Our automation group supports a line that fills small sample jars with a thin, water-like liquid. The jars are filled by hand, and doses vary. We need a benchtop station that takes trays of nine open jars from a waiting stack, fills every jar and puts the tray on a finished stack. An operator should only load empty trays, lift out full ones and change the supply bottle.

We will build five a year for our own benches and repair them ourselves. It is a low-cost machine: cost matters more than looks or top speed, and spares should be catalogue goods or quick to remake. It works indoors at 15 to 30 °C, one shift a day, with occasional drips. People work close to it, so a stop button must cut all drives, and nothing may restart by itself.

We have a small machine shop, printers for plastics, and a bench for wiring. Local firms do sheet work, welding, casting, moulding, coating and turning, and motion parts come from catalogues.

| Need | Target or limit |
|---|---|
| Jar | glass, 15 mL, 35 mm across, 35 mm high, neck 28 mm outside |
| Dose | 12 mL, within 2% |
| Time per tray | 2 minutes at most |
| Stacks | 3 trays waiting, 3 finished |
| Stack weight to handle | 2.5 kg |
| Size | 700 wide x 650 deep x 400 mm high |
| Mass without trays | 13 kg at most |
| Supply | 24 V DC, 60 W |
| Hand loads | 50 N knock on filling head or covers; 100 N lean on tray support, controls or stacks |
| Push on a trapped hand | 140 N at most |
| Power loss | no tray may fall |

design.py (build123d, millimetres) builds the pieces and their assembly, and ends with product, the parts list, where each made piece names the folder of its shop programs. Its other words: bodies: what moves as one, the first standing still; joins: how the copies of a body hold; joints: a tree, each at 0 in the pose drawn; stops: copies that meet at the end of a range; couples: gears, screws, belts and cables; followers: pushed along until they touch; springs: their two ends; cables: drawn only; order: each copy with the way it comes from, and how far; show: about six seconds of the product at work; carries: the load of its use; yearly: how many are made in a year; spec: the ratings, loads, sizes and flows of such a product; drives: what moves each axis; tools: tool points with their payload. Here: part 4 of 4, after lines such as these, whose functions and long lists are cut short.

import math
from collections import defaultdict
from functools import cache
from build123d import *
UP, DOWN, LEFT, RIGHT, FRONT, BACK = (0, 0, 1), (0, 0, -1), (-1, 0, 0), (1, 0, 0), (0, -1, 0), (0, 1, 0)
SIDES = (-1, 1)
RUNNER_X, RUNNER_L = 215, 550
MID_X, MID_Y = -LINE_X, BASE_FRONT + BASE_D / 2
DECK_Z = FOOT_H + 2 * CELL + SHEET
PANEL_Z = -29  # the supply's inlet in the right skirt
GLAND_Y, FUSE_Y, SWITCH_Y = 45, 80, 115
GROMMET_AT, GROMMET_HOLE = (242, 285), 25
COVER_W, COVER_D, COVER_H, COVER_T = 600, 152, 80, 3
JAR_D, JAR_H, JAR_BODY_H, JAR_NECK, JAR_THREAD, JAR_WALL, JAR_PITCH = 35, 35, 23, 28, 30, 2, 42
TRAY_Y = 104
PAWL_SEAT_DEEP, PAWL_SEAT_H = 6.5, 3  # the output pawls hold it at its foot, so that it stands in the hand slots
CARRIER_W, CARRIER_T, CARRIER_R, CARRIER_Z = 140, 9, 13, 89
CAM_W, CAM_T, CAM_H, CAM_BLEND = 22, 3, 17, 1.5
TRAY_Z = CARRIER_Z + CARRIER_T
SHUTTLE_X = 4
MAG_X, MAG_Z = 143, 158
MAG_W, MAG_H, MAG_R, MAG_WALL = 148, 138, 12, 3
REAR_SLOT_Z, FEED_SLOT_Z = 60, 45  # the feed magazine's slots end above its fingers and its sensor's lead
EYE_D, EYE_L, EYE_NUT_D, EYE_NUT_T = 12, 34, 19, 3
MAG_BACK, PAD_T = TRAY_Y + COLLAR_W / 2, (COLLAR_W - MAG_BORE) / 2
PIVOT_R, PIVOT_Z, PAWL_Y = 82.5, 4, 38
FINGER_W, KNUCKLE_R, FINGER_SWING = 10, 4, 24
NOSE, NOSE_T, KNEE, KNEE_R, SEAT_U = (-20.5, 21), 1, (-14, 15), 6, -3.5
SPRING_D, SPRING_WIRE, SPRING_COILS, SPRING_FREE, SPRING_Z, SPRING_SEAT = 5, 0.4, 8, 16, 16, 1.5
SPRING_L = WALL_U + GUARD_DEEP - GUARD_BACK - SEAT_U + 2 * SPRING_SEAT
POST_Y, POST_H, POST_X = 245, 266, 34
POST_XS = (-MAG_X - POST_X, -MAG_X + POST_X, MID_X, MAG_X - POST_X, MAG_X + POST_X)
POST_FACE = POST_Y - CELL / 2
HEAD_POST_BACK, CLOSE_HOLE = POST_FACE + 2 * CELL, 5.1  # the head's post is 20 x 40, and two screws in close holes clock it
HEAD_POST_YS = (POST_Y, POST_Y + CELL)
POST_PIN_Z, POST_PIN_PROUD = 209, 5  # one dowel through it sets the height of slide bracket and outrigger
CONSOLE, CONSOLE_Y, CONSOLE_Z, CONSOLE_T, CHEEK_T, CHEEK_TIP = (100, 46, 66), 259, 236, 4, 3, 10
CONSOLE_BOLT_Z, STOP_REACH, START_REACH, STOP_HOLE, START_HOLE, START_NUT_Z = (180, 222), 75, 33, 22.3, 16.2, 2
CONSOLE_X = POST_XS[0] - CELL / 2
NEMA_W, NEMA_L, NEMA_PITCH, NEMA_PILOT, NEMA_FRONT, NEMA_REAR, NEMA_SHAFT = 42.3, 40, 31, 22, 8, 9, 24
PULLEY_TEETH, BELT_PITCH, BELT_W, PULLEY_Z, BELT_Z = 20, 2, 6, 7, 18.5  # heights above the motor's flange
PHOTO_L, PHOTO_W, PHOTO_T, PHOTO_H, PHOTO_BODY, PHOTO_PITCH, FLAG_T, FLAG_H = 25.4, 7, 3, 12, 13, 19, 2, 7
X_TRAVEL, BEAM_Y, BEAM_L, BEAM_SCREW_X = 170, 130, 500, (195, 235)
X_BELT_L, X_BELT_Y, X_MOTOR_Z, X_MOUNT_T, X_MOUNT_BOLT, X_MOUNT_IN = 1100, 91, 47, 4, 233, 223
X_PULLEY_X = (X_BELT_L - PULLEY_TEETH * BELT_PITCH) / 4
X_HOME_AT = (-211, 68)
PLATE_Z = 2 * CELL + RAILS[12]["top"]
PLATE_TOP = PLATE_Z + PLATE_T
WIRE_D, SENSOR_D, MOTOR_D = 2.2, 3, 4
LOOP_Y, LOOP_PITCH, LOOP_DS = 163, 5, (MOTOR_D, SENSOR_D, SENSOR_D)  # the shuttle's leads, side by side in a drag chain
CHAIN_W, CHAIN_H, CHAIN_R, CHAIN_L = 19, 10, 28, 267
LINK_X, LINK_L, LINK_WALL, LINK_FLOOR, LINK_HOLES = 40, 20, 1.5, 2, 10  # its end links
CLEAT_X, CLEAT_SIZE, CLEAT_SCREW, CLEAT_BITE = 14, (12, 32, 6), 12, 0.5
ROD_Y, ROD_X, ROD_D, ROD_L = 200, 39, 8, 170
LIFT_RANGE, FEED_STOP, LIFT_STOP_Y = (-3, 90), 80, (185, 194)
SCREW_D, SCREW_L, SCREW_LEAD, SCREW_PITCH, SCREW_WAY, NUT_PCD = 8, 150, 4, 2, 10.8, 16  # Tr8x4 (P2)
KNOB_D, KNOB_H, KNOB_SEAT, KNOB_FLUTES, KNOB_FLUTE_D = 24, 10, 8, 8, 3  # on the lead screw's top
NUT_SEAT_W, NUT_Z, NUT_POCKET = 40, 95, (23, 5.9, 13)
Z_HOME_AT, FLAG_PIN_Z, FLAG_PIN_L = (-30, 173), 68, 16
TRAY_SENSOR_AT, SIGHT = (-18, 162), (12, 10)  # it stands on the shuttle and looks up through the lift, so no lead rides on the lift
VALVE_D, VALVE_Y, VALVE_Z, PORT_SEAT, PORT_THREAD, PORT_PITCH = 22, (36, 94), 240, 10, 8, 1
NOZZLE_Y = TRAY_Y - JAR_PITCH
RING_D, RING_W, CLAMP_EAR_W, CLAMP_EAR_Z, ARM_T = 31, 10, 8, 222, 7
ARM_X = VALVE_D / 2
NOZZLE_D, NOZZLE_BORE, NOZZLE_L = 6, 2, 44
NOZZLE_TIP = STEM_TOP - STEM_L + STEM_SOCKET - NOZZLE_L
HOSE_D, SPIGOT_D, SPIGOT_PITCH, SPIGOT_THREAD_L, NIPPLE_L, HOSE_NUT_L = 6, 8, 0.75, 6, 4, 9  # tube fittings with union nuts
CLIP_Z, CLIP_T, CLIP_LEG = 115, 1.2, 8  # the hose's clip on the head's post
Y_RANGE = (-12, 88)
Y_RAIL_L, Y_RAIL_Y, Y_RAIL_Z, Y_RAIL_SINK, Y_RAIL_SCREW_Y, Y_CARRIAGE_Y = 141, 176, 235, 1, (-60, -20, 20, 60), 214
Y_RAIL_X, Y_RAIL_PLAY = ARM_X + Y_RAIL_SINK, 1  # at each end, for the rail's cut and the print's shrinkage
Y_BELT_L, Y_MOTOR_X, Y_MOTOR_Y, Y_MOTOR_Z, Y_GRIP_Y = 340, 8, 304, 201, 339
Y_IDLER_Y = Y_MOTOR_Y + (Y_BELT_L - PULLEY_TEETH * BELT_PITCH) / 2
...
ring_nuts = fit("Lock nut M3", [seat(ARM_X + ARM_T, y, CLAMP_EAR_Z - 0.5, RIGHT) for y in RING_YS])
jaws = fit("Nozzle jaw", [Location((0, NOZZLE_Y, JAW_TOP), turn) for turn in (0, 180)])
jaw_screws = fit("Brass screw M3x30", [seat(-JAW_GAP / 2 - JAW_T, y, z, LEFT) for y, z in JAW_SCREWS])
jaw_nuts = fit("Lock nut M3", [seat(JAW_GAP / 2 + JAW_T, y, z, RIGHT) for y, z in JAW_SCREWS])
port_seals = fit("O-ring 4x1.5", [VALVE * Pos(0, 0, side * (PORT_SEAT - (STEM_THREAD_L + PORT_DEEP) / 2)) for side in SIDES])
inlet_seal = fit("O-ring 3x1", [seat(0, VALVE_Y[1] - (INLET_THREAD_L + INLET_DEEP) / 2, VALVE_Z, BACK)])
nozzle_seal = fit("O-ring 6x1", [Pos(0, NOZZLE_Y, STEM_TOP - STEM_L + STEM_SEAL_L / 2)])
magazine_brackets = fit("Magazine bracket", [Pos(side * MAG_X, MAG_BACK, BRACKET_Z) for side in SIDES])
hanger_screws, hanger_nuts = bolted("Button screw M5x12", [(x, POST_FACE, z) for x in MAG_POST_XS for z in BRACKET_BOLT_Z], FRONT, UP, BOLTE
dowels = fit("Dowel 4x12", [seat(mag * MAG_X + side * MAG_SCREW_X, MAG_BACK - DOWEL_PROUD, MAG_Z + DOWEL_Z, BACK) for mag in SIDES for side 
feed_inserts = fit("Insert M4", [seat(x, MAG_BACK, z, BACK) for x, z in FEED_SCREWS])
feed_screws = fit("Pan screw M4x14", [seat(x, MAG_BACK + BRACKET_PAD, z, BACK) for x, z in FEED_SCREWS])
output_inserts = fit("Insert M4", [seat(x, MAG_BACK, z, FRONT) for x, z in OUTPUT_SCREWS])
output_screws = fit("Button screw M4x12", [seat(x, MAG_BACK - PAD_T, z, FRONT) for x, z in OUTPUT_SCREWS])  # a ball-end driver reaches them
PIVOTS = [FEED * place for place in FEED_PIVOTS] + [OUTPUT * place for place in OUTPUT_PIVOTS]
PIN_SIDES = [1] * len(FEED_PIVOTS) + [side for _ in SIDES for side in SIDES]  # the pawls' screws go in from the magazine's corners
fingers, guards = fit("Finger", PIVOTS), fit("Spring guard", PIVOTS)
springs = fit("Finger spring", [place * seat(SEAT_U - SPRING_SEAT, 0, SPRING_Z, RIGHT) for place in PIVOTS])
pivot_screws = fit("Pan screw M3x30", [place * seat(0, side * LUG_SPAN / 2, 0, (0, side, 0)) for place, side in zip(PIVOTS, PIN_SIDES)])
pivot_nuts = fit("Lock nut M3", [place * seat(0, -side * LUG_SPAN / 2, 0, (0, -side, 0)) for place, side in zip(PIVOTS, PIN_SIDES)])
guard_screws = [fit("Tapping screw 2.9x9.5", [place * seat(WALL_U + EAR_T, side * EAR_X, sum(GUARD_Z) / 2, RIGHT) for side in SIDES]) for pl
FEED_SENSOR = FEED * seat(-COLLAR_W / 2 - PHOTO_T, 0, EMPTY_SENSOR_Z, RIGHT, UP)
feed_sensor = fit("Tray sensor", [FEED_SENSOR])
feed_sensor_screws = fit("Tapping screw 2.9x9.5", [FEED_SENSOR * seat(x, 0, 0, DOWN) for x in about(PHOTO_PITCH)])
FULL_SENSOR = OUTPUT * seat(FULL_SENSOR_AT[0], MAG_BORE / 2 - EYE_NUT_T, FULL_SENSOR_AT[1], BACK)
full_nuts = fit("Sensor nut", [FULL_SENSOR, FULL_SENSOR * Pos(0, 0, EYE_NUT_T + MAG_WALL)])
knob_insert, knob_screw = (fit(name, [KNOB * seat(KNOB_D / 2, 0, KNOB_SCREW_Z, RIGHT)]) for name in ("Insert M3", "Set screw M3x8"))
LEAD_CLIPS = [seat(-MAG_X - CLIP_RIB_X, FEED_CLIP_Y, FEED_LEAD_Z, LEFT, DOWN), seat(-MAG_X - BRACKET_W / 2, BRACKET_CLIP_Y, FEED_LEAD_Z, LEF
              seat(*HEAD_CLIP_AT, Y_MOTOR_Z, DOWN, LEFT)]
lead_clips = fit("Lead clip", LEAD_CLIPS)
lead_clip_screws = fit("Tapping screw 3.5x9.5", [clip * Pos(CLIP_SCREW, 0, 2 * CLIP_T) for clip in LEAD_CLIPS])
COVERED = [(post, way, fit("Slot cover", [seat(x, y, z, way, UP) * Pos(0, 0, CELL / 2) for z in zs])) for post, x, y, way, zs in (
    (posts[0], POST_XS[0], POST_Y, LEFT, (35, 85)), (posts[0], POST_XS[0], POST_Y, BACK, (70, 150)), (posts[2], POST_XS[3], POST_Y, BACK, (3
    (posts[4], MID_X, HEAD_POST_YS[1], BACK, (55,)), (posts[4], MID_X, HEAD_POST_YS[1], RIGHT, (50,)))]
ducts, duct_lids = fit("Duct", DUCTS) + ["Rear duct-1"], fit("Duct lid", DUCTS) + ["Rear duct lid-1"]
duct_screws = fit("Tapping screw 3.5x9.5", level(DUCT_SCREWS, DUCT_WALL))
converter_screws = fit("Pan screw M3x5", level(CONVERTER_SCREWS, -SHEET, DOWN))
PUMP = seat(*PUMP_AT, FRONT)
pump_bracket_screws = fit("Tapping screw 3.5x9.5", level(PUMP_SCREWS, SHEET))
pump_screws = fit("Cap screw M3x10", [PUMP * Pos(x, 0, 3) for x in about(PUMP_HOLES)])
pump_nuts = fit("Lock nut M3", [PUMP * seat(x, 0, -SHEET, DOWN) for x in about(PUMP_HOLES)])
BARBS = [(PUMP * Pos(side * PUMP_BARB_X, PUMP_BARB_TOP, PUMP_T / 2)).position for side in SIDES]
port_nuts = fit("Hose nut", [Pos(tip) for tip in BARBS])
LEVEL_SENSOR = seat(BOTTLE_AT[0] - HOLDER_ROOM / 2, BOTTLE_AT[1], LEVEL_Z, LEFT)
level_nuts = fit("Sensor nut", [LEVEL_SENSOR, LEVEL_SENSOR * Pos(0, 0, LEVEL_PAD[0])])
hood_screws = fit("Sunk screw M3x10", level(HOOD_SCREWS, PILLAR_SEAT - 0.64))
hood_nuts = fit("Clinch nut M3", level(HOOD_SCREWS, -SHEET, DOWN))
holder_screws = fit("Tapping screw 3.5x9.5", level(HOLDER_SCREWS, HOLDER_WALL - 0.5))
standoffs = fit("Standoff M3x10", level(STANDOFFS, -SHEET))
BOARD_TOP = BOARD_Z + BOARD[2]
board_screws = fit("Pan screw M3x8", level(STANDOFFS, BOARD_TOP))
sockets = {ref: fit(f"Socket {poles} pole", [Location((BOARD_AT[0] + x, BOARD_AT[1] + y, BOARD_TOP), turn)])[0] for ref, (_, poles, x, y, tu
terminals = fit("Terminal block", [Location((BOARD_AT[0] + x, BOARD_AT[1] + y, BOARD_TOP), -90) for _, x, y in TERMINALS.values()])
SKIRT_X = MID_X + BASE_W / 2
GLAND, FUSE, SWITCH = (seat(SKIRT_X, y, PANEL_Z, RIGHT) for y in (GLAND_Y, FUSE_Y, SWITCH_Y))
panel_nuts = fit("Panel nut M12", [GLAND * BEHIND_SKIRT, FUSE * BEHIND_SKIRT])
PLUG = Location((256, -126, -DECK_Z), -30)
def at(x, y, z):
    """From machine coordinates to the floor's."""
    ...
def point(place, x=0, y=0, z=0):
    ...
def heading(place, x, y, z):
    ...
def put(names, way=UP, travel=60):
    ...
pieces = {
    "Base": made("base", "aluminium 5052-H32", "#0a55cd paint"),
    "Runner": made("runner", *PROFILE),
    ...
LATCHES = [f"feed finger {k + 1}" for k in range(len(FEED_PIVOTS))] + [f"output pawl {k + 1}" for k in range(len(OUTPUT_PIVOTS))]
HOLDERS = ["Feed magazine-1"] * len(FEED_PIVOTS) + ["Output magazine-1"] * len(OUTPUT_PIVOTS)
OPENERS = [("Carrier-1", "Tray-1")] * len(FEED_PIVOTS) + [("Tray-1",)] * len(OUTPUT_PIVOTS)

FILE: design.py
bodies = {
    "frame": ["Base-1"],
    "shuttle": ["Shuttle plate-1", "Shuttle belt clamp-1", "Lift motor caps-1", "Lift motor stator-1", *rod_clamps, *x_carriages, *carriage_screws, *z_motor_screws,
                *x_clamp_screws, *z_home, *z_home_screws, *rod_clamp_screws, *rods, *rod_pinch_screws, *shuttle_cleat, *shuttle_cleat_screws, *shuttle_link, *shuttle_link_screws,
                *tray_sensor, *tray_sensor_screws],
    "lift": ["Lift arm-1", "Carrier-1", "Lead nut-1", "Flag pin-1", *bushes, *bush_screws, *bush_nuts, *nut_screws, *nut_nuts, *carrier_inserts, *carrier_screws],
    "tray": ["Tray-1", *jars],
    "head": ["Head arm-1", "Head rail-1", "Head belt clamp-1", "Dosing valve-1", "Bleed body-1", "Bleed knob-1", "Hose elbow-1", "Outlet stem-1", "Nozzle-1", *jaws,
             *y_rail_inserts, *y_rail_screws, *lap_screws, *lap_nuts, *ring_screws, *ring_nuts, *jaw_screws, *jaw_nuts, *port_seals, *inlet_seal, *nozzle_seal, *inlet_nut],
    "shuttle rotor": x_shaft + x_pulley + x_set_screws, "shuttle idler": x_idler,
    "head rotor": y_shaft + y_pulley + y_set_screws, "head idler": y_idler,
    "lift rotor": ["Lead screw-1", "Lift knob-1", *knob_insert, *knob_screw], "pump rotor": ["Pump rotor-1"], "stop button": ["Stop button head-1"], "start button": ["Start button head-1"], "main switch": ["Switch rocker-1"],
    **{name: [finger] for name, finger in zip(LATCHES, fingers)},
}

joins = [
    *[[stud, bracket, "press"] for stud, bracket in zip(studs, cover_brackets)],  # self-clinching: a press sinks the ribbed head flush into the sheet; drawn without it
    *[[part, "Base-1", "press"] for part in standoffs + hood_nuts],  # self-clinching likewise
    ["Cover top-1", "Cover front-1", "glue"],  # solvent cement
    *[[end, panel, "glue"] for end in cover_ends for panel in ("Cover front-1", "Cover top-1")],
    *[[bumper, stop, "glue"] for bumper, stop in zip(bumpers, end_stops)],  # self-adhesive
    *[[rod, clamp, "clamp"] for rod, clamp in zip(rods, rod_clamps)],
    *[[bush, "Lift arm-1", "clamp"] for bush in bushes],
    ["Flag pin-1", "Lift arm-1", "glue"],
    *[[insert, "Lift arm-1", "press"] for insert in carrier_inserts],  # all inserts are knurled and set with heat
    *[[insert, "Head arm-1", "press"] for insert in y_rail_inserts],
    *[[insert, "Feed magazine-1", "press"] for insert in feed_inserts],
    *[[insert, magazine_brackets[1], "press"] for insert in output_inserts],
    *[[dowel, magazine_brackets[k // 2], "glue"] for k, dowel in enumerate(dowels)],
    [*knob_insert, "Lift knob-1", "press"],
    [*post_pin, "Head post-1", "press"],  # m6 in a reamed hole
    *[[cover, post, "snap"] for post, _, covers in COVERED for cover in covers],
    ["Dosing valve-1", "Head arm-1", "clamp"],
    ["Nozzle-1", "Outlet stem-1", "press"],  # the O-ring seals it, and the jaws hold it
    *[[jar, "Tray-1", "rests"] for jar in jars],
    ["Bottle-1", "Bottle holder-1", "rests"],
    *[[lid, duct, "clamp"] for lid, duct in zip(duct_lids, ducts)],  # the lids snap on, by beads that aren't drawn
    *[[part, "Controller board-1", "solder"] for part in [*sockets.values(), *terminals]],  # a socket is drawn with its plug, which pulls out
    ["Switch housing-1", "Base-1", "snap"],
    ["Grommet-1", "Base-1", "snap"],
]

FEED_X, OUTPUT_X = -MAG_X - SHUTTLE_X, MAG_X - SHUTTLE_X
PICK_UP, HAND_OVER = 76, 88  # lift at which the carrier has the feed's stack, and at which the pawls have closed under a filled tray
HANG = MAG_Z + PIVOT_Z + NOSE[1] - PAWL_SEAT_H - TRAY_Z  # lift at which a tray comes to hang on the pawls


def hinge(name, on, where, axis=UP, **more):
    return {"name": name, "type": "hinge", "on": on, "moves": name, "at": where, "axis": list(axis), **more}


def slide(name, on, where, axis, span, **more):
    return {"name": name, "type": "slide", "on": on, "moves": name, "at": where, "axis": list(axis), "range": list(span), **more}


joints = [
    slide("shuttle", "frame", at(SHUTTLE_X, BEAM_Y, PLATE_Z), RIGHT, (-X_TRAVEL - SHUTTLE_X, X_TRAVEL - SHUTTLE_X)),  # it runs only while the jars are below the collars
    slide("lift", "shuttle", at(SHUTTLE_X, ROD_Y, NUT_Z), UP, LIFT_RANGE, after={"shuttle": OUTPUT_X}),  # it rises fully only under the output magazine
    slide("head", "frame", at(Y_RAIL_X, Y_CARRIAGE_Y, Y_RAIL_Z), BACK, Y_RANGE),
    slide("tray", "lift", at(SHUTTLE_X, TRAY_Y, TRAY_Z), UP, (0, HANG), lifts_off=True, after={"shuttle": OUTPUT_X}, holds_by=["Tray-1", fingers[-1]]),  # it lies loose on the carrier, and all four pawls keep it as the carrier sinks
    hinge("shuttle rotor", "frame", point(X_MOTOR)),
    hinge("shuttle idler", "frame", at(X_PULLEY_X, X_BELT_Y, X_MOTOR_Z + BELT_Z)),
    hinge("lift rotor", "shuttle", point(Z_MOTOR)),
    hinge("head rotor", "frame", point(Y_MOTOR)),
    hinge("head idler", "frame", at(Y_MOTOR_X, Y_IDLER_Y, Y_MOTOR_Z + BELT_Z)),
    hinge("pump rotor", "frame", point(PUMP), FRONT),
    *[hinge(name, "frame", point(place), heading(place, *BACK), range=[0, FINGER_SWING]) for name, place in zip(LATCHES, PIVOTS)],
    slide("stop button", "frame", point(STOP, z=39), DOWN, (0, 5), holds_by=["Stop button head-1", "Stop button body-1"]),
    slide("start button", "frame", point(START, z=2), DOWN, (0, 2.5), holds_by=["Start button head-1", "Start button body-1"]),
    hinge("main switch", "frame", point(SWITCH, z=1), heading(SWITCH, *BACK), range=[0, 20], holds_by=["Switch rocker-1", "Switch housing-1"]),
]

BELT_RATIO = 360 / (PULLEY_TEETH * BELT_PITCH)  # degrees of the motor for a millimetre of belt
couples = [
    {"follows": "shuttle rotor", "drive": "shuttle", "ratio": -BELT_RATIO, "between": [*x_pulley, "Shuttle belt clamp-1"], "belt": "Shuttle belt-1"},
    {"follows": "shuttle idler", "drive": "shuttle rotor", "between": x_idler + x_pulley, "belt": "Shuttle belt-1"},
    {"follows": "head rotor", "drive": "head", "ratio": BELT_RATIO, "between": [*y_pulley, "Head belt clamp-1"], "belt": "Head belt-1"},
    {"follows": "head idler", "drive": "head rotor", "between": y_idler + y_pulley, "belt": "Head belt-1"},
    {"follows": "lift rotor", "drive": "lift", "ratio": -360 / SCREW_LEAD, "between": ["Lead screw-1", "Lead nut-1"], "unit": True},
]

# Electrics
# 24 V, 6.5 A: a bench supply, through the plug, the red and black lead (0.75 mm2), the gland, the T 2.5 A fuse and the rocker switch, to the converter.
# 12 V, 8.5 A: the converter, through a red and black pair (1 mm2), to J1 of the controller, where the 4 A blade fuse F1 guards all that follows.
# VMOT, 12 V, under 4 A: from J2 through the stop button's closed contact (green pair, 1 mm2) and relay K1 (8 A) to all four drivers, so the button cuts every drive.
# K1 pulls in only by the start button (J14, two cores of 0.25 mm2) and holds itself by its second pole: after power-up or a stop the drives stay dead until start is pressed.
# The microcontroller reads that button too: a press begins a run or pauses it, and a long one primes the hose. No sensor starts anything.
# 5 V, 0.16 A: the controller's regulator, on the 12 V rail ahead of the stop button; it feeds the microcontroller and the sensors.
# Pump motor: A4988 module A2. Shuttle and head motors: TMC2209 modules A3 and A5, which halve the current at rest, so that the motors stay cool on their printed mounts.
# All three have heat sinks and are set to 1.2 A peak; sockets J6, J3 and J5, four cores of 0.25 mm2 each.
# The pump meters by steps: 3200 to a turn of 1.2 mL.
# Lift motor: TMC2209 module A4, socket J4, four cores of 0.25 mm2. Its 0.29 A is set over a serial line on D12 and D13, without whose answer nothing runs; D0 and D1 serve USB alone.
# At 15 mm/s the motor turns 225 rpm and needs 7.5 V at most, so the driver holds that current and its load reading is valid. The reading trips at 60 N (46 N if the screw
# runs dry), and the lift then backs off 20 mm. Should it fail, the motor slips at 74 N (57 N dry). The lift creeps at 3 mm/s while the feed fingers let go.
# Without current the motor's detent of 0.015 N m holds 44 N on the greased screw, and the knob on the screw's top winds the lift back, 4 mm a turn.
# Relay K2 (2 A, two changeover poles) joins that motor's windings to A4, and shorts each of them when VMOT is dead, which brakes a sinking lift. Its 5 V coil lies on VMOT
# behind a 6.2 V Zener diode, so that it drops at 6.7 V at the latest, while A4 still works. A4 is enabled only 50 ms after VMOT returns, when K2 has pulled in.
# Shuttle home J7, feed empty J8, lift home J9, tray present J10, head home J11, output full J12, bottle low J13: inputs with pull-ups, three cores of 0.14 mm2 each.
# The steppers count steps from their home switches: there are no encoders, brakes or fans.

BEND = 3.2  # bends are so many diameters in radius
PAIR = 0.55 * WIRE_D  # from the middle of a pair to each wire
RED, BLACK, GREEN = "red plastic", "black plastic", "green plastic"


def laid(d, *corners, body="frame"):
    """Straight legs from corner to corner, with round bends between them."""
    corners = [Vector(corner) for corner in corners]
    ways = [(b - a).normalized() for a, b in zip(corners, corners[1:])]
    spots = [(corners[0], ways[0])]
    for corner, before, after in zip(corners[1:], ways, ways[1:]):
        back = BEND * d * math.tan(math.radians(before.get_angle(after)) / 2)
        spots += [(corner - before * back, before), (corner + after * back, after)]
    return [[body, at(*spot), list(way)] for spot, way in spots + [(corners[-1], ways[-1])]]


def cable(d, finish, *corners):
    return {"d": d, "finish": finish, "through": laid(d, *corners)}


def into(ref, z):
    """The last two corners of a lead that comes down into a socket from that height."""
    x, y = BOARD_AT[0] + SOCKETS[ref][2], BOARD_AT[1] + SOCKETS[ref][3]
    return (x, y, z), (x, y, BOARD_TOP + XH_H)


def over_board(ref, z):
    """The last corners of a lead that comes in by a slot in the hood's front."""
    return (into(ref, z)[0][0], MOTOR_LANE if SOCKETS[ref][1] == 4 else SENSOR_LANE, z), *into(ref, z)


def into_terminal(ref, pole, x):
    """The last two corners of a wire that comes in from the left."""
    y = BOARD_AT[1] + TERMINALS[ref][2] + pole * TERMINAL_PITCH / 2
    return (x, y, BOARD_TOP + 3.5), (BOARD_AT[0] + TERMINALS[ref][1] - 1, y, BOARD_TOP + 3.5)


def along_ducts(x, enter, leave, z, lane):
    """From a slot of the duct at x, round through the rear and the left duct."""
    left, rear = MID_X - 19 * DUCT_PITCH + lane, REAR_DUCT_Y + 3 * lane
    return (x, enter, z), (x, rear, z), (left, rear, z), (left, leave, z), (DUCT_XS[0] + DUCT_W / 2 + 3, leave, z)


def supply_lead(side):
    """From the plug over the floor, to the last corner before the gland."""
    off, floor = side * PAIR, WIRE_D / 2 - DECK_Z + 0.1
    return ((PLUG * Pos(side * 2, 0, 4)).position, (PLUG * Pos(side * 2, 14, 4)).position, (279 + off, -86, floor), (296 + off, -52, floor), (314 + off, 0, floor),
            (321 + off, 24, floor), (334 + off, GLAND_Y + off, PANEL_Z))


FUSE_TAB, SWITCH_TAB = SKIRT_X - 34, SKIRT_X - 20

POLE_XS, POLE_Y, POLE_Z = [CONVERTER_AT[0] + x for x in CONVERTER_POLES], CONVERTER_AT[1] - CONVERTER[1] / 2 + 1, 11
GROMMET_X, GROMMET_Y = GROMMET_AT
DUCT_GAPS = [DUCT_Y + (k - 7.5) * DUCT_PITCH for k in range(6)]  # the side ducts' slots, from the second on
IN_SLOT = 6.2  # from a post's middle: leads come down in its slots, behind covers
X_PLUG, Y_PLUG, Z_PLUG = [(motor * Pos(0, -NEMA_W / 2 - 6, 4.5 - NEMA_L)).position for motor in (X_MOTOR, Y_MOTOR * Rot(0, 0, 180), Z_MOTOR * Rot(0, 0, -90))]
FULL_EYE, LEVEL_EYE = [(eye * Pos(0, 0, EYE_L)).position for eye in (FULL_SENSOR, LEVEL_SENSOR)]
FEED_EYE = (FEED_SENSOR * Pos(PHOTO_L / 2, 0, PHOTO_T / 2)).position
X_SWITCH, Y_SWITCH = Vector(X_HOME_AT[0] - PHOTO_W / 2, X_HOME_AT[1] - 5, 58), Vector(Y_HOME_AT[0] + 5, Y_HOME_AT[1] + PHOTO_W / 2, REBATE_Z + 8)
Z_SWITCH, TRAY_EYE = [Vector(SHUTTLE_X + x + PHOTO_L / 2, y, PLATE_TOP + SENSOR_D / 2) for x, y in (Z_HOME_AT, TRAY_SENSOR_AT)]
MOTOR_LANE, SENSOR_LANE, LEFT_LANE = 261, 267, -264  # between the posts and the hood, and between the hood and the left duct
LEFT_WAY, INNER_WAY = DUCT_XS[0] - 7, -60  # x of the ways back from under the cover
LANES = [LOOP_Y + k * LOOP_PITCH for k in (-1, 0, 1)]
CHAIN_X = LINK_X + LINK_L / 2
BEND_X = CHAIN_X + (CHAIN_L - math.pi * CHAIN_R + SHUTTLE_X) / 2  # where the chain turns
WAY_X, WAY_Y = SHUTTLE_X + PLATE_WAY_AT[0] - 7, PLATE_WAY_AT[1]
IN_CLIP = (CLIP * Pos(0, 0, HOSE_D / 2 + CLIP_T)).position
ON_FEED, ON_BRACKET, ON_OUTRIGGER = [(clip * Pos(0, 0, CLIP_AXIS)).position for clip in LEAD_CLIPS]
START_SLOT_X, FEED_SLOT_X = about(SENSOR_D, POST_XS[0])  # two leads share the outer left post's rear slot
BEHIND_POST = 271


def shuttle_lead(k, on_shuttle, way, ref, high):
    """Through the shuttle's cleat, the drag chain and the deck's cleat, then back over the deck to its socket."""
    d, lane = LOOP_DS[k], LANES[k]
    deck, shuttle = ([(x + CLEAT_X - CLEAT_SIZE[0] / 2 - 2, lane, z + d / 2), (x + CLEAT_X + CLEAT_SIZE[0] / 2 + 1, lane, z + d / 2),
                      (x + LINK_X - LINK_L / 2 - 1, lane, z + LINK_FLOOR + d / 2), (BEND_X, lane, z + LINK_FLOOR + d / 2)] for x, z in CHAIN_ENDS)
    last = over_board(ref, high)
    return {"d": d, "finish": BLACK, "through": [*laid(d, *on_shuttle, *shuttle, body="shuttle"),
                                                 *laid(d, *deck[:0:-1], (way, lane, d / 2), (way, POST_FACE, d / 2), (way, last[0][1], high), *last)]}


supply_wires = [
    cable(WIRE_D, RED, *supply_lead(1), (FUSE_TAB - 12, GLAND_Y + PAIR, PANEL_Z), (FUSE_TAB - 12, FUSE_Y - 3, PANEL_Z), (FUSE_TAB, FUSE_Y - 3, PANEL_Z)),
    cable(WIRE_D, RED, (FUSE_TAB, FUSE_Y + 3, PANEL_Z), (FUSE_TAB - 12, FUSE_Y + 3, PANEL_Z), (FUSE_TAB - 12, SWITCH_Y, PANEL_Z), (SWITCH_TAB, SWITCH_Y, PANEL_Z)),
    *[cable(WIRE_D, finish, *start, (x, start[-1][1], PANEL_Z), (x, GROMMET_Y - 40, PANEL_Z), (GROMMET_X - 4, y, PANEL_Z), (GROMMET_X - 4, y, POLE_Z), (pole, y, POLE_Z), (pole, POLE_Y, POLE_Z))
      for finish, start, x, y, pole in ((RED, [(SWITCH_TAB, SWITCH_Y + 7, PANEL_Z)], GROMMET_X - 12, GROMMET_Y + 3, POLE_XS[3]),
                                        (BLACK, supply_lead(-1), GROMMET_X - 16, GROMMET_Y - 3, POLE_XS[2]))],
    *[cable(WIRE_D, finish, (x, POLE_Y, POLE_Z), (x, y, POLE_Z), (DUCT_XS[1] + DUCT_W, y, z), *along_ducts(MID_X + 4 * DUCT_PITCH, y, DUCT_GAPS[5] + pole * PAIR, z, pole * PAIR),
            *into_terminal("J1", pole, LEFT_LANE + 10))
      for finish, x, y, z, pole in ((RED, POLE_XS[0], DUCT_GAPS[1] + PAIR, 14, 1), (BLACK, POLE_XS[1], DUCT_GAPS[1] - PAIR, 18, -1))],
]
console_leads = [
    *[cable(WIRE_D, GREEN, *[(STOP * Pos(-14 * pole, 0, -down)).position for down in (44, 64)], (CONSOLE_X - 15, y, 150), (POST_XS[0] - IN_SLOT, y, 135), (POST_XS[0] - IN_SLOT, y, z),
            (lane, y, z), *into_terminal("J2", pole, lane))
      for pole, y, lane, z in ((1, POST_Y - PAIR, LEFT_LANE - 4, 19), (-1, POST_Y + PAIR, LEFT_LANE, 19))],
    cable(SENSOR_D, BLACK, *[(START * Pos(4, 0, -down)).position for down in (33, 72)], (START_SLOT_X, BEHIND_POST, 145), (START_SLOT_X, POST_Y + IN_SLOT, 122),
          (START_SLOT_X, POST_Y + IN_SLOT, 56), (START_SLOT_X, BEHIND_POST, 56), (LEFT_LANE - 4, BEHIND_POST, 56), (LEFT_LANE - 4, DUCT_GAPS[4] - 5, 42), (LEFT_LANE + 30, DUCT_GAPS[4] - 5, 42), *into("J14", 36)),
]
motor_leads = [
    cable(MOTOR_D, BLACK, X_PLUG, X_PLUG + (0, -20, 0), (LEFT_WAY, X_PLUG.Y - 20, X_PLUG.Z), (LEFT_WAY, ROD_Y, X_PLUG.Z), (LEFT_LANE + 14, MOTOR_LANE, 33), *over_board("J3", 33)),
    shuttle_lead(0, [Z_PLUG, (WAY_X, ROD_Y, Z_PLUG.Z), (WAY_X, WAY_Y, Z_PLUG.Z), (WAY_X, WAY_Y, PLATE_TOP + MOTOR_D / 2), (SHUTTLE_X - 6, WAY_Y, PLATE_TOP + MOTOR_D / 2)], INNER_WAY - 12, "J4", 36),
    cable(MOTOR_D, RED, Y_PLUG, Y_PLUG + (0, 15, 0), Y_PLUG + (0, 15, -28), (MID_X, HEAD_POST_BACK + 15, 125), (MID_X, HEAD_POST_YS[1] + IN_SLOT, 105), (MID_X, HEAD_POST_YS[1] + IN_SLOT, 41),
          (MID_X, 300, 41), (-35, 300, 41), (INNER_WAY, MOTOR_LANE, 41), *over_board("J5", 41)),
    cable(MOTOR_D, BLACK, (PUMP * Pos(0, 0, -NEMA_L - PUMP_PLUG_L)).position, (PUMP_AT[0], 490, PUMP_AT[2]), (-85, 490, PUMP_AT[2]), (-85, 405, 46), (INNER_WAY, 378, 46), (INNER_WAY, MOTOR_LANE, 46),
          *over_board("J6", 46)),
]
sensor_leads = [
    cable(SENSOR_D, BLACK, X_SWITCH, (LEFT_WAY - 4, X_SWITCH.Y, X_SWITCH.Z), (LEFT_WAY - 4, COVER_D, 31), (LEFT_WAY - 4, DUCT_GAPS[1], 31), (LEFT_LANE - 5, DUCT_GAPS[1], 31), *into("J7", 31)),
    cable(SENSOR_D, BLACK, FEED_EYE, (ON_FEED.X, TRAY_Y, MAG_Z + FEED_SLOT_Z - 6), (ON_FEED.X, FEED_CLIP_Y - 15, MAG_Z + FEED_SLOT_Z - 6),  # below the hand slot and up behind it
          (ON_FEED.X, FEED_CLIP_Y - 15, FEED_LEAD_Z), (ON_FEED.X, MAG_BACK - 8, FEED_LEAD_Z), ON_BRACKET - (0, 14, 0), (ON_BRACKET.X, BEHIND_POST, FEED_LEAD_Z),
          (FEED_SLOT_X, BEHIND_POST, FEED_LEAD_Z), (FEED_SLOT_X, POST_Y + IN_SLOT, 200), (FEED_SLOT_X, POST_Y + IN_SLOT, 52), (FEED_SLOT_X, BEHIND_POST, 52), (LEFT_LANE, BEHIND_POST, 52),
          (LEFT_LANE, into("J8", 46)[0][1], 46), *into("J8", 46)),
    shuttle_lead(2, [Z_SWITCH, Z_SWITCH + (10, 0, 0)], INNER_WAY, "J9", 30),
    shuttle_lead(1, [TRAY_EYE], INNER_WAY - 6, "J10", 34),
    cable(SENSOR_D, RED, Y_SWITCH, Y_SWITCH + (0, 12, 0), (Y_SWITCH.X, Y_SWITCH.Y + 12, ON_OUTRIGGER.Z), (Y_SWITCH.X, Y_IDLER_Y - 15, ON_OUTRIGGER.Z), ON_OUTRIGGER + (0, 14, 0),
          ON_OUTRIGGER - (0, 30, 0), (Y_HOME_AT[0], 350, 140), (Y_HOME_AT[0], HEAD_POST_YS[1], 125),
          (MID_X + IN_SLOT, HEAD_POST_YS[1], 100), (MID_X + IN_SLOT, HEAD_POST_YS[1], 34), (22, HEAD_POST_YS[1], 34), (22, 288, 34), (-40, 288, 34), (INNER_WAY, SENSOR_LANE, 38), *over_board("J11", 38)),
    cable(SENSOR_D, GREEN, FULL_EYE, (FULL_EYE.X, 264, FULL_EYE.Z), (POST_XS[3], 264, 250), (POST_XS[3], POST_Y + IN_SLOT, 215), (POST_XS[3], POST_Y + IN_SLOT, 15), (POST_XS[3], 272, 15),
          (POST_XS[4], 272, 15), (POST_XS[4] + 25, 272, 27), (DUCT_XS[2] - DUCT_W, DUCT_GAPS[0], 27), *along_ducts(MID_X + 19 * DUCT_PITCH, DUCT_GAPS[0], DUCT_GAPS[4], 27, 0),
          (LEFT_LANE + 12, DUCT_GAPS[4] - 1, 36), (LEFT_LANE + 34, DUCT_GAPS[4] - 1, 46), *into("J12", 46)),
    cable(SENSOR_D, BLACK, LEVEL_EYE, (LEFT_LANE, LEVEL_EYE.Y, LEVEL_EYE.Z), (LEFT_LANE, DUCT_GAPS[5] + 1.5, 44), *into("J13", 44)),
]
drag_chain = [
    {"d": CHAIN_H, "finish": BLACK, "through": [*laid(CHAIN_H, (SHUTTLE_X + CHAIN_X, y, PLATE_TOP + CHAIN_H / 2), (BEND_X, y, PLATE_TOP + CHAIN_H / 2), body="shuttle"),
                                                *laid(CHAIN_H, (BEND_X, y, CHAIN_H / 2), (CHAIN_X, y, CHAIN_H / 2))]} for y in about(CHAIN_W - CHAIN_H, LOOP_Y)
]
hoses = [  # PU, 4 x 6, stiff enough to stand in an arch from the clip over the rods; they are drawn up to the union nuts that clamp them
    cable(HOSE_D, "clear", (*BOTTLE_AT, 12), (*BOTTLE_AT, BOTTLE_H + 30), (-118, 440, BOTTLE_H + 30), (-118, 440, 88), (BARBS[0].X, BARBS[0].Y, 88), BARBS[0]),
    {"d": HOSE_D, "finish": "clear", "through": [*laid(HOSE_D, BARBS[1], BARBS[1] + (0, 0, 22), (IN_CLIP.X, IN_CLIP.Y, 88), IN_CLIP + (0, 0, 20), (-39, 270, 190)),
                                                 ["head", at(*(INLET + (-17, 20, 4))), list(FRONT)], ["head", at(*INLET), list(-Vector(INLET_WAY))]]},
]
cables = supply_wires + console_leads + motor_leads + sensor_leads + drag_chain + hoses


def latch_steps(numbers):
    """Each finger with its pin, spring and guard."""
    steps = []
    for k in numbers:
        out, side = heading(PIVOTS[k], *RIGHT), heading(PIVOTS[k], 0, PIN_SIDES[k], 0)
        steps += [put([fingers[k]], heading(PIVOTS[k], 1, 0, -0.3), 30), put([pivot_screws[k]], side, 32), put([pivot_nuts[k]], [-v for v in side], 8),
                  put([springs[k]], out, 20), put([guards[k]], out, 20), put(guard_screws[k], out, 12)]
    return steps


def pulley_steps(motor, shaft, pulley, set_screws, turn):
    return [put(motor + shaft), put(pulley, UP, 20), put(set_screws[:1], (turn, 0, 0), 8), put(set_screws[1:], (0, turn, 0), 8)]


order = [  # set screws, and the screws of the motors, the rails and the rod clamps, go in with thread locker
    put(["Cross beam-1"]), put(runners[:1], LEFT), put(runners[1:], RIGHT), put(cross_screws[-1], LEFT), put(cross_screws[1], RIGHT),
    put(foot_nuts + deck_nuts, BACK, RUNNER_L), *[put(feet[k::4], DOWN) for k in range(4)], put(foot_screws, DOWN),
    {"group": "base", "steps": [put(["Base-1"]), put(standoffs + hood_nuts, DOWN), put(["Grommet-1"]), put(["Gland-1", "Fuse holder-1"], RIGHT), put(panel_nuts, LEFT, 40),
                                put(["Switch housing-1", "Switch rocker-1"], RIGHT)]},
    put(["@base"], UP, 80), put(deck_washers), put(deck_screws),
    {"group": "cover brackets", "steps": [put(cover_brackets), put(studs, BACK, 15)]}, put(["@cover brackets"]), put(bracket_screws),
    put(deck_link), put(deck_link_screws), put(deck_link_nuts, DOWN), put(deck_cleat), put(deck_cleat_screws),
    put(posts), put(heel_washer, DOWN), put(post_screws + heel_screw, DOWN),  # the magazines' posts are drawn tight once their keyed brackets have squared them
    put(brace_nuts + slide_nuts + outrigger_nuts + hanger_nuts + console_nuts + clip_nut, UP, POST_H), put(post_pin, BACK), put(["Brace-1"], FRONT), put(brace_screws, FRONT),
    put(["Hose clip-1"], LEFT), put(clip_screw, LEFT),
    {"group": "shuttle motor", "steps": [*pulley_steps(x_motor, x_shaft, x_pulley, x_set_screws, 1), put(["Shuttle motor mount-1"], UP, 80), put(x_motor_screws), put(x_home), put(x_home_screws)]},
    {"group": "shuttle idler", "steps": [put(["Shuttle idler mount-1"]), put(x_washers[:1]), put(x_sleeve + x_idler), put(x_idler_screw), put(x_washers[1:], DOWN), put(x_idler_nut, DOWN)]},
    {"group": "shuttle axis", "steps": [put(["Beam-1"]), put(beam_nuts + rail_nuts + stop_nuts + mount_nuts + bridge_nuts, RIGHT, BEAM_L), put(["Shuttle rail-1", *x_carriages]),
                                        {**put(rail_screws), "aside": {x_carriages[0]: [-6, 0, 0]}}, put(end_stops), put(stop_screws), put(bumpers),
                                        put(["@shuttle motor"], FRONT), put(["@shuttle idler"], FRONT), put(mount_screws, FRONT)]},
    put(["@shuttle axis"]), put(beam_washers, DOWN), put(beam_screws, DOWN),
    {"group": "lift arm", "steps": [put(["Lift arm-1"]), put(carrier_inserts), put(["Flag pin-1"], DOWN), put(bushes[:2], DOWN), put(bushes[2:]), put(bush_screws, FRONT), put(bush_nuts, BACK),
                                    put(["Lead nut-1"]), put(nut_nuts, DOWN), put(nut_screws)]},
    {"group": "shuttle", "steps": [put(["Shuttle plate-1"]), put(rod_clamps, DOWN), put(rod_clamp_screws), put(["Lift motor caps-1", "Lift motor stator-1", "Lead screw-1"], DOWN, 170),
                                   put(z_motor_screws), put(rods), put(rod_pinch_screws[:1], LEFT), put(rod_pinch_screws[1:], RIGHT), put(z_home), put(z_home_screws),
                                   put(tray_sensor), put(tray_sensor_screws), put(shuttle_link), put(shuttle_link_screws), put(shuttle_cleat), put(shuttle_cleat_screws),
                                   put(["@lift arm"], UP, 160)]},  # the lead screw is greased, and turned to draw the arm down
    put(["@shuttle"]), put(carriage_screws), put(["Shuttle belt clamp-1"]), put(x_clamp_screws),
    {"put": ["Shuttle belt-1"], "in_place": "wound"},  # both belts are laid over their wheels with the idler slack, and then tensioned
    {"put": ["Cover bridge-1"], "path": [[0, 1, 0], [0, 0, 250]]}, put(bridge_screws, BACK), put(["Carrier-1"], FRONT), put(carrier_screws),
    {"put": ["Slide bracket-1"], "path": [[0, -POST_PIN_PROUD - 1, 0], [0, 0, 100]]}, put(slide_screws, FRONT, 27),
    {"group": "lift knob", "steps": [put(["Lift knob-1"]), put(knob_insert, FRONT)]},
    {"put": ["@lift knob"], "path": [[0, 0, KNOB_SEAT + 1], [0, -200, 0]]}, put(knob_screw, FRONT),
    {"group": "head motor", "steps": [*pulley_steps(y_motor, y_shaft, y_pulley, y_set_screws, -1), put(["Outrigger-1"]), put(y_motor_screws), put(y_home), put(y_home_screws)]},
    put(["@head motor"], BACK), put(outrigger_screws, BACK, 14), put(y_washers[:1]), put(y_sleeve + y_idler), put(y_idler_screw), put(y_washers[1:], DOWN), put(y_idler_nut, DOWN),
    {"group": "head", "steps": [put(["Head arm-1"]), put(y_rail_inserts, LEFT), put(["Head rail-1", "Head carriage-1"], LEFT),
                                *[{**put(screws, LEFT), "aside": {"Head carriage-1": [0, y, 0]}} for screws, y in ((y_rail_screws[:3], 6), (y_rail_screws[3:], -8))],
                                put(["Head belt clamp-1"], LEFT), put(lap_screws, LEFT), put(lap_nuts, RIGHT), put(["Dosing valve-1"], FRONT, 70), put(ring_screws, LEFT), put(ring_nuts, RIGHT),
                                put(inlet_seal, BACK, 12), put(["Hose elbow-1"], BACK, 12), put(inlet_nut, INLET_WAY, 12), put(port_seals[1:]), put(["Bleed body-1", "Bleed knob-1"]),
                                put(port_seals[:1], DOWN), put(["Outlet stem-1"], DOWN), put(nozzle_seal, DOWN), put(["Nozzle-1"], DOWN),
                                put(jaws[:1], RIGHT), put(jaws[1:], LEFT), put(jaw_screws, LEFT), put(jaw_nuts, RIGHT)]},
    put(["@head"], RIGHT), put(y_carriage_screws, LEFT), {"put": ["Head belt-1"], "in_place": "wound"},
    {"group": "magazine brackets", "steps": [put(magazine_brackets), put(dowels + output_inserts, FRONT)]}, put(["@magazine brackets"], FRONT), put(hanger_screws, FRONT),
    {"group": "feed magazine", "steps": [put(["Feed magazine-1"]), put(feed_inserts, BACK), *latch_steps(range(3)), put(feed_sensor, LEFT), put(feed_sensor_screws, LEFT)]},
    {"group": "output magazine", "steps": [put(["Output magazine-1"]), *latch_steps(range(3, 7)), put(["Stack sensor-1"], BACK), put(full_nuts[:1], FRONT, 10), put(full_nuts[1:], BACK)]},
    put(["@feed magazine"], FRONT), put(feed_screws, BACK, 80), put(["@output magazine"], FRONT), put(output_screws, FRONT, 20),
    *[put([duct]) for duct in ducts], put(duct_screws), put(["Converter case-1", "Converter core-1"]), put(converter_screws, DOWN),
    {"group": "pump", "steps": [put(["Pump bracket-1"]), put(["Pump body-1", "Pump rotor-1"], FRONT, 80), put(pump_screws, FRONT), put(pump_nuts, BACK), put(port_nuts)]},
    {"group": "bottle holder", "steps": [put(["Bottle holder-1"]), put(level_nuts[:1], RIGHT, 10), put(["Level sensor-1"], LEFT), put(level_nuts[1:], LEFT)]},
    put(["@pump"]), put(pump_bracket_screws), put(["@bottle holder"]), put(holder_screws),
    {"group": "controller", "steps": [put(["Controller board-1"]), put([*sockets.values(), *terminals])]}, put(["@controller"]), put(board_screws), put(["Hood-1"]), put(hood_screws, UP, 2 * HOOD[2]),
    put(lead_clips[:2], LEFT), put(lead_clip_screws[:2], LEFT), put(lead_clips[2:], DOWN), put(lead_clip_screws[2:], DOWN), *[put(covers, way, 10) for _, way, covers in COVERED],
    put(["Console-1"], LEFT), put(console_screws, LEFT),
    put(["Start button body-1", "Start button head-1"]), put(["Start button nut-1"], DOWN), put(["Stop button body-1", "Stop button head-1"]), put(["Stop button contacts-1"], DOWN, 20),
    *[put([lid]) for lid in duct_lids], put(["Supply plug-1"]),
    {"group": "cover", "steps": [put(["Cover front-1"]), put(cover_ends, BACK), put(["Cover top-1"])]}, put(["@cover"], FRONT, 170), put(cover_nuts, FRONT),
    put(["Bottle-1"]),
    {"group": "tray", "steps": [put(["Tray-1"]), put(jars)]}, {"put": ["@tray"], "path": [[0, 0, CAM_H + 1], [0, -200, 0]]},
]

DOSE_LIFT, DOSE = 8, 360
ROUND = [(column, row) for column in (-1, 0, 1) for row in ((2, 1, 0) if column == 0 else (0, 1, 2))]
show = [
    {"move": {"shuttle": FEED_X}, "seconds": 0.6}, {"move": {"lift": PICK_UP}, "seconds": 0.6}, {"move": {"lift": DOSE_LIFT}, "seconds": 0.5},
    *[step for k, (column, row) in enumerate(ROUND)
      for step in ({"move": {"shuttle": column * JAR_PITCH - SHUTTLE_X, "head": row * JAR_PITCH}, "seconds": 0.25},
                   {"move": {"pump rotor": (k + 1) * DOSE}, "seconds": 0.15, "steady": True})],
    {"move": {"shuttle": OUTPUT_X, "head": 0}, "seconds": 0.6}, {"move": {"lift": HAND_OVER}, "seconds": 0.7}, {"move": {"lift": HANG}, "seconds": 0.2},
    {"move": {"lift": 0, "tray": HANG}, "seconds": 0.6},
]

product = {
    "name": "Jar-tray filling station",
    "yearly": 5,
    "pieces": pieces,
    "bodies": bodies,
    "joins": joins,
    "joints": joints,

    "stops": [{"joint": name, "at": angle, "between": [finger, other]} for name, finger, holder, guard in zip(LATCHES, fingers, HOLDERS, guards)
              for angle, other in ((0, holder), (FINGER_SWING, guard))]
    + [{"joint": "lift", "at": end, "between": ["Lift arm-1", other]} for end, other in zip(LIFT_RANGE, ("Shuttle plate-1", magazine_brackets[1]))],
    "couples": couples,
    "followers": [{"joint": name, "between": [finger, *openers], "toward": -1} for name, finger, openers in zip(LATCHES, fingers, OPENERS)],
    "springs": [{"copy": spring, "from": [name, point(place, SEAT_U - SPRING_SEAT, 0, SPRING_Z)], "to": ["frame", point(place, SEAT_U - SPRING_SEAT + SPRING_L, 0, SPRING_Z)]}
                for name, spring, place in zip(LATCHES, springs, PIVOTS)],
    "drives": [  # at the drivers' currents: 0.3 N m on a pitch radius of 6.4, 0.07 N m on a greased lead of 4 at 68% efficiency, and 0.3 N m on the pump
        {"joint": "shuttle", "by": [x_motor[1], *x_shaft], "rated": 26, "peak": 45, "speed": 120},
        {"joint": "lift", "by": ["Lift motor stator-1", "Lead screw-1"], "rated": 55, "peak": 74, "speed": 15},
        {"joint": "head", "by": [y_motor[1], *y_shaft], "rated": 26, "peak": 45, "speed": 50},
        {"joint": "pump rotor", "by": ["Pump body-1", "Pump rotor-1"], "rated": 0.15, "peak": 0.3, "speed": 600},
    ],
    "tools": [{"on": "Carrier-1", "at": at(SHUTTLE_X, TRAY_Y, TRAY_Z), "payload_kg": 2.5}],
    "carries": [{"on": on, "newtons": 25} for on in (["Carrier-1"], fingers[:len(FEED_PIVOTS)], fingers[len(FEED_PIVOTS):])],
    "cables": cables,
    "order": order,
    "show": show,
    "spec": {"grams": 11000,
             "loads": [{"on": copy, "newtons": 50, "way": list(way), "at": at(*where)} for copy, way, where in (  # a hand that leans or knocks
                 ("Head arm-1", DOWN, (0, VALVE_Y[0] + RING_W / 2, VALVE_Z + RING_D / 2)), ("Head arm-1", LEFT, (ARM_X + ARM_T, VALVE_Y[0], VALVE_Z)),
                 ("Outrigger-1", DOWN, (Y_MOTOR_X, Y_HOME_AT[1], Y_MOTOR_Z + OUTRIGGER_T)), ("Cover top-1", DOWN, (MID_X, COVER_D / 2, COVER_H)))]
             + [{"on": copy, "newtons": 100, "way": list(DOWN), "at": at(*where)} for copy, where in (
                 ("Carrier-1", (SHUTTLE_X + JAR_PITCH, TRAY_Y - CARRIER_W / 2, TRAY_Z)), ("Console-1", (CONSOLE_X - STOP_REACH, CONSOLE_Y, CONSOLE_Z)),
                 *[(name, (side * MAG_X + JAR_PITCH, TRAY_Y - MAG_W / 2, MAG_Z + MAG_H)) for name, side in zip(("Feed magazine-1", "Output magazine-1"), SIDES)])],
             "volts": 24, "watts": 60, "size": [None, None, DECK_Z + MAG_Z + MAG_H],
             "flows": [{"of": "water", "bar": 1, "in": at(*(BARBS[0] - (0, 0, 1))), "out": at(*(BARBS[1] - (0, 0, 1))), "bore": NOZZLE_BORE},
                       {"of": "water", "bar": 1, "in": at(*(INLET - Vector(INLET_WAY))), "out": at(0, NOZZLE_Y, NOZZLE_TIP + 1), "bore": NOZZLE_BORE}]},
}
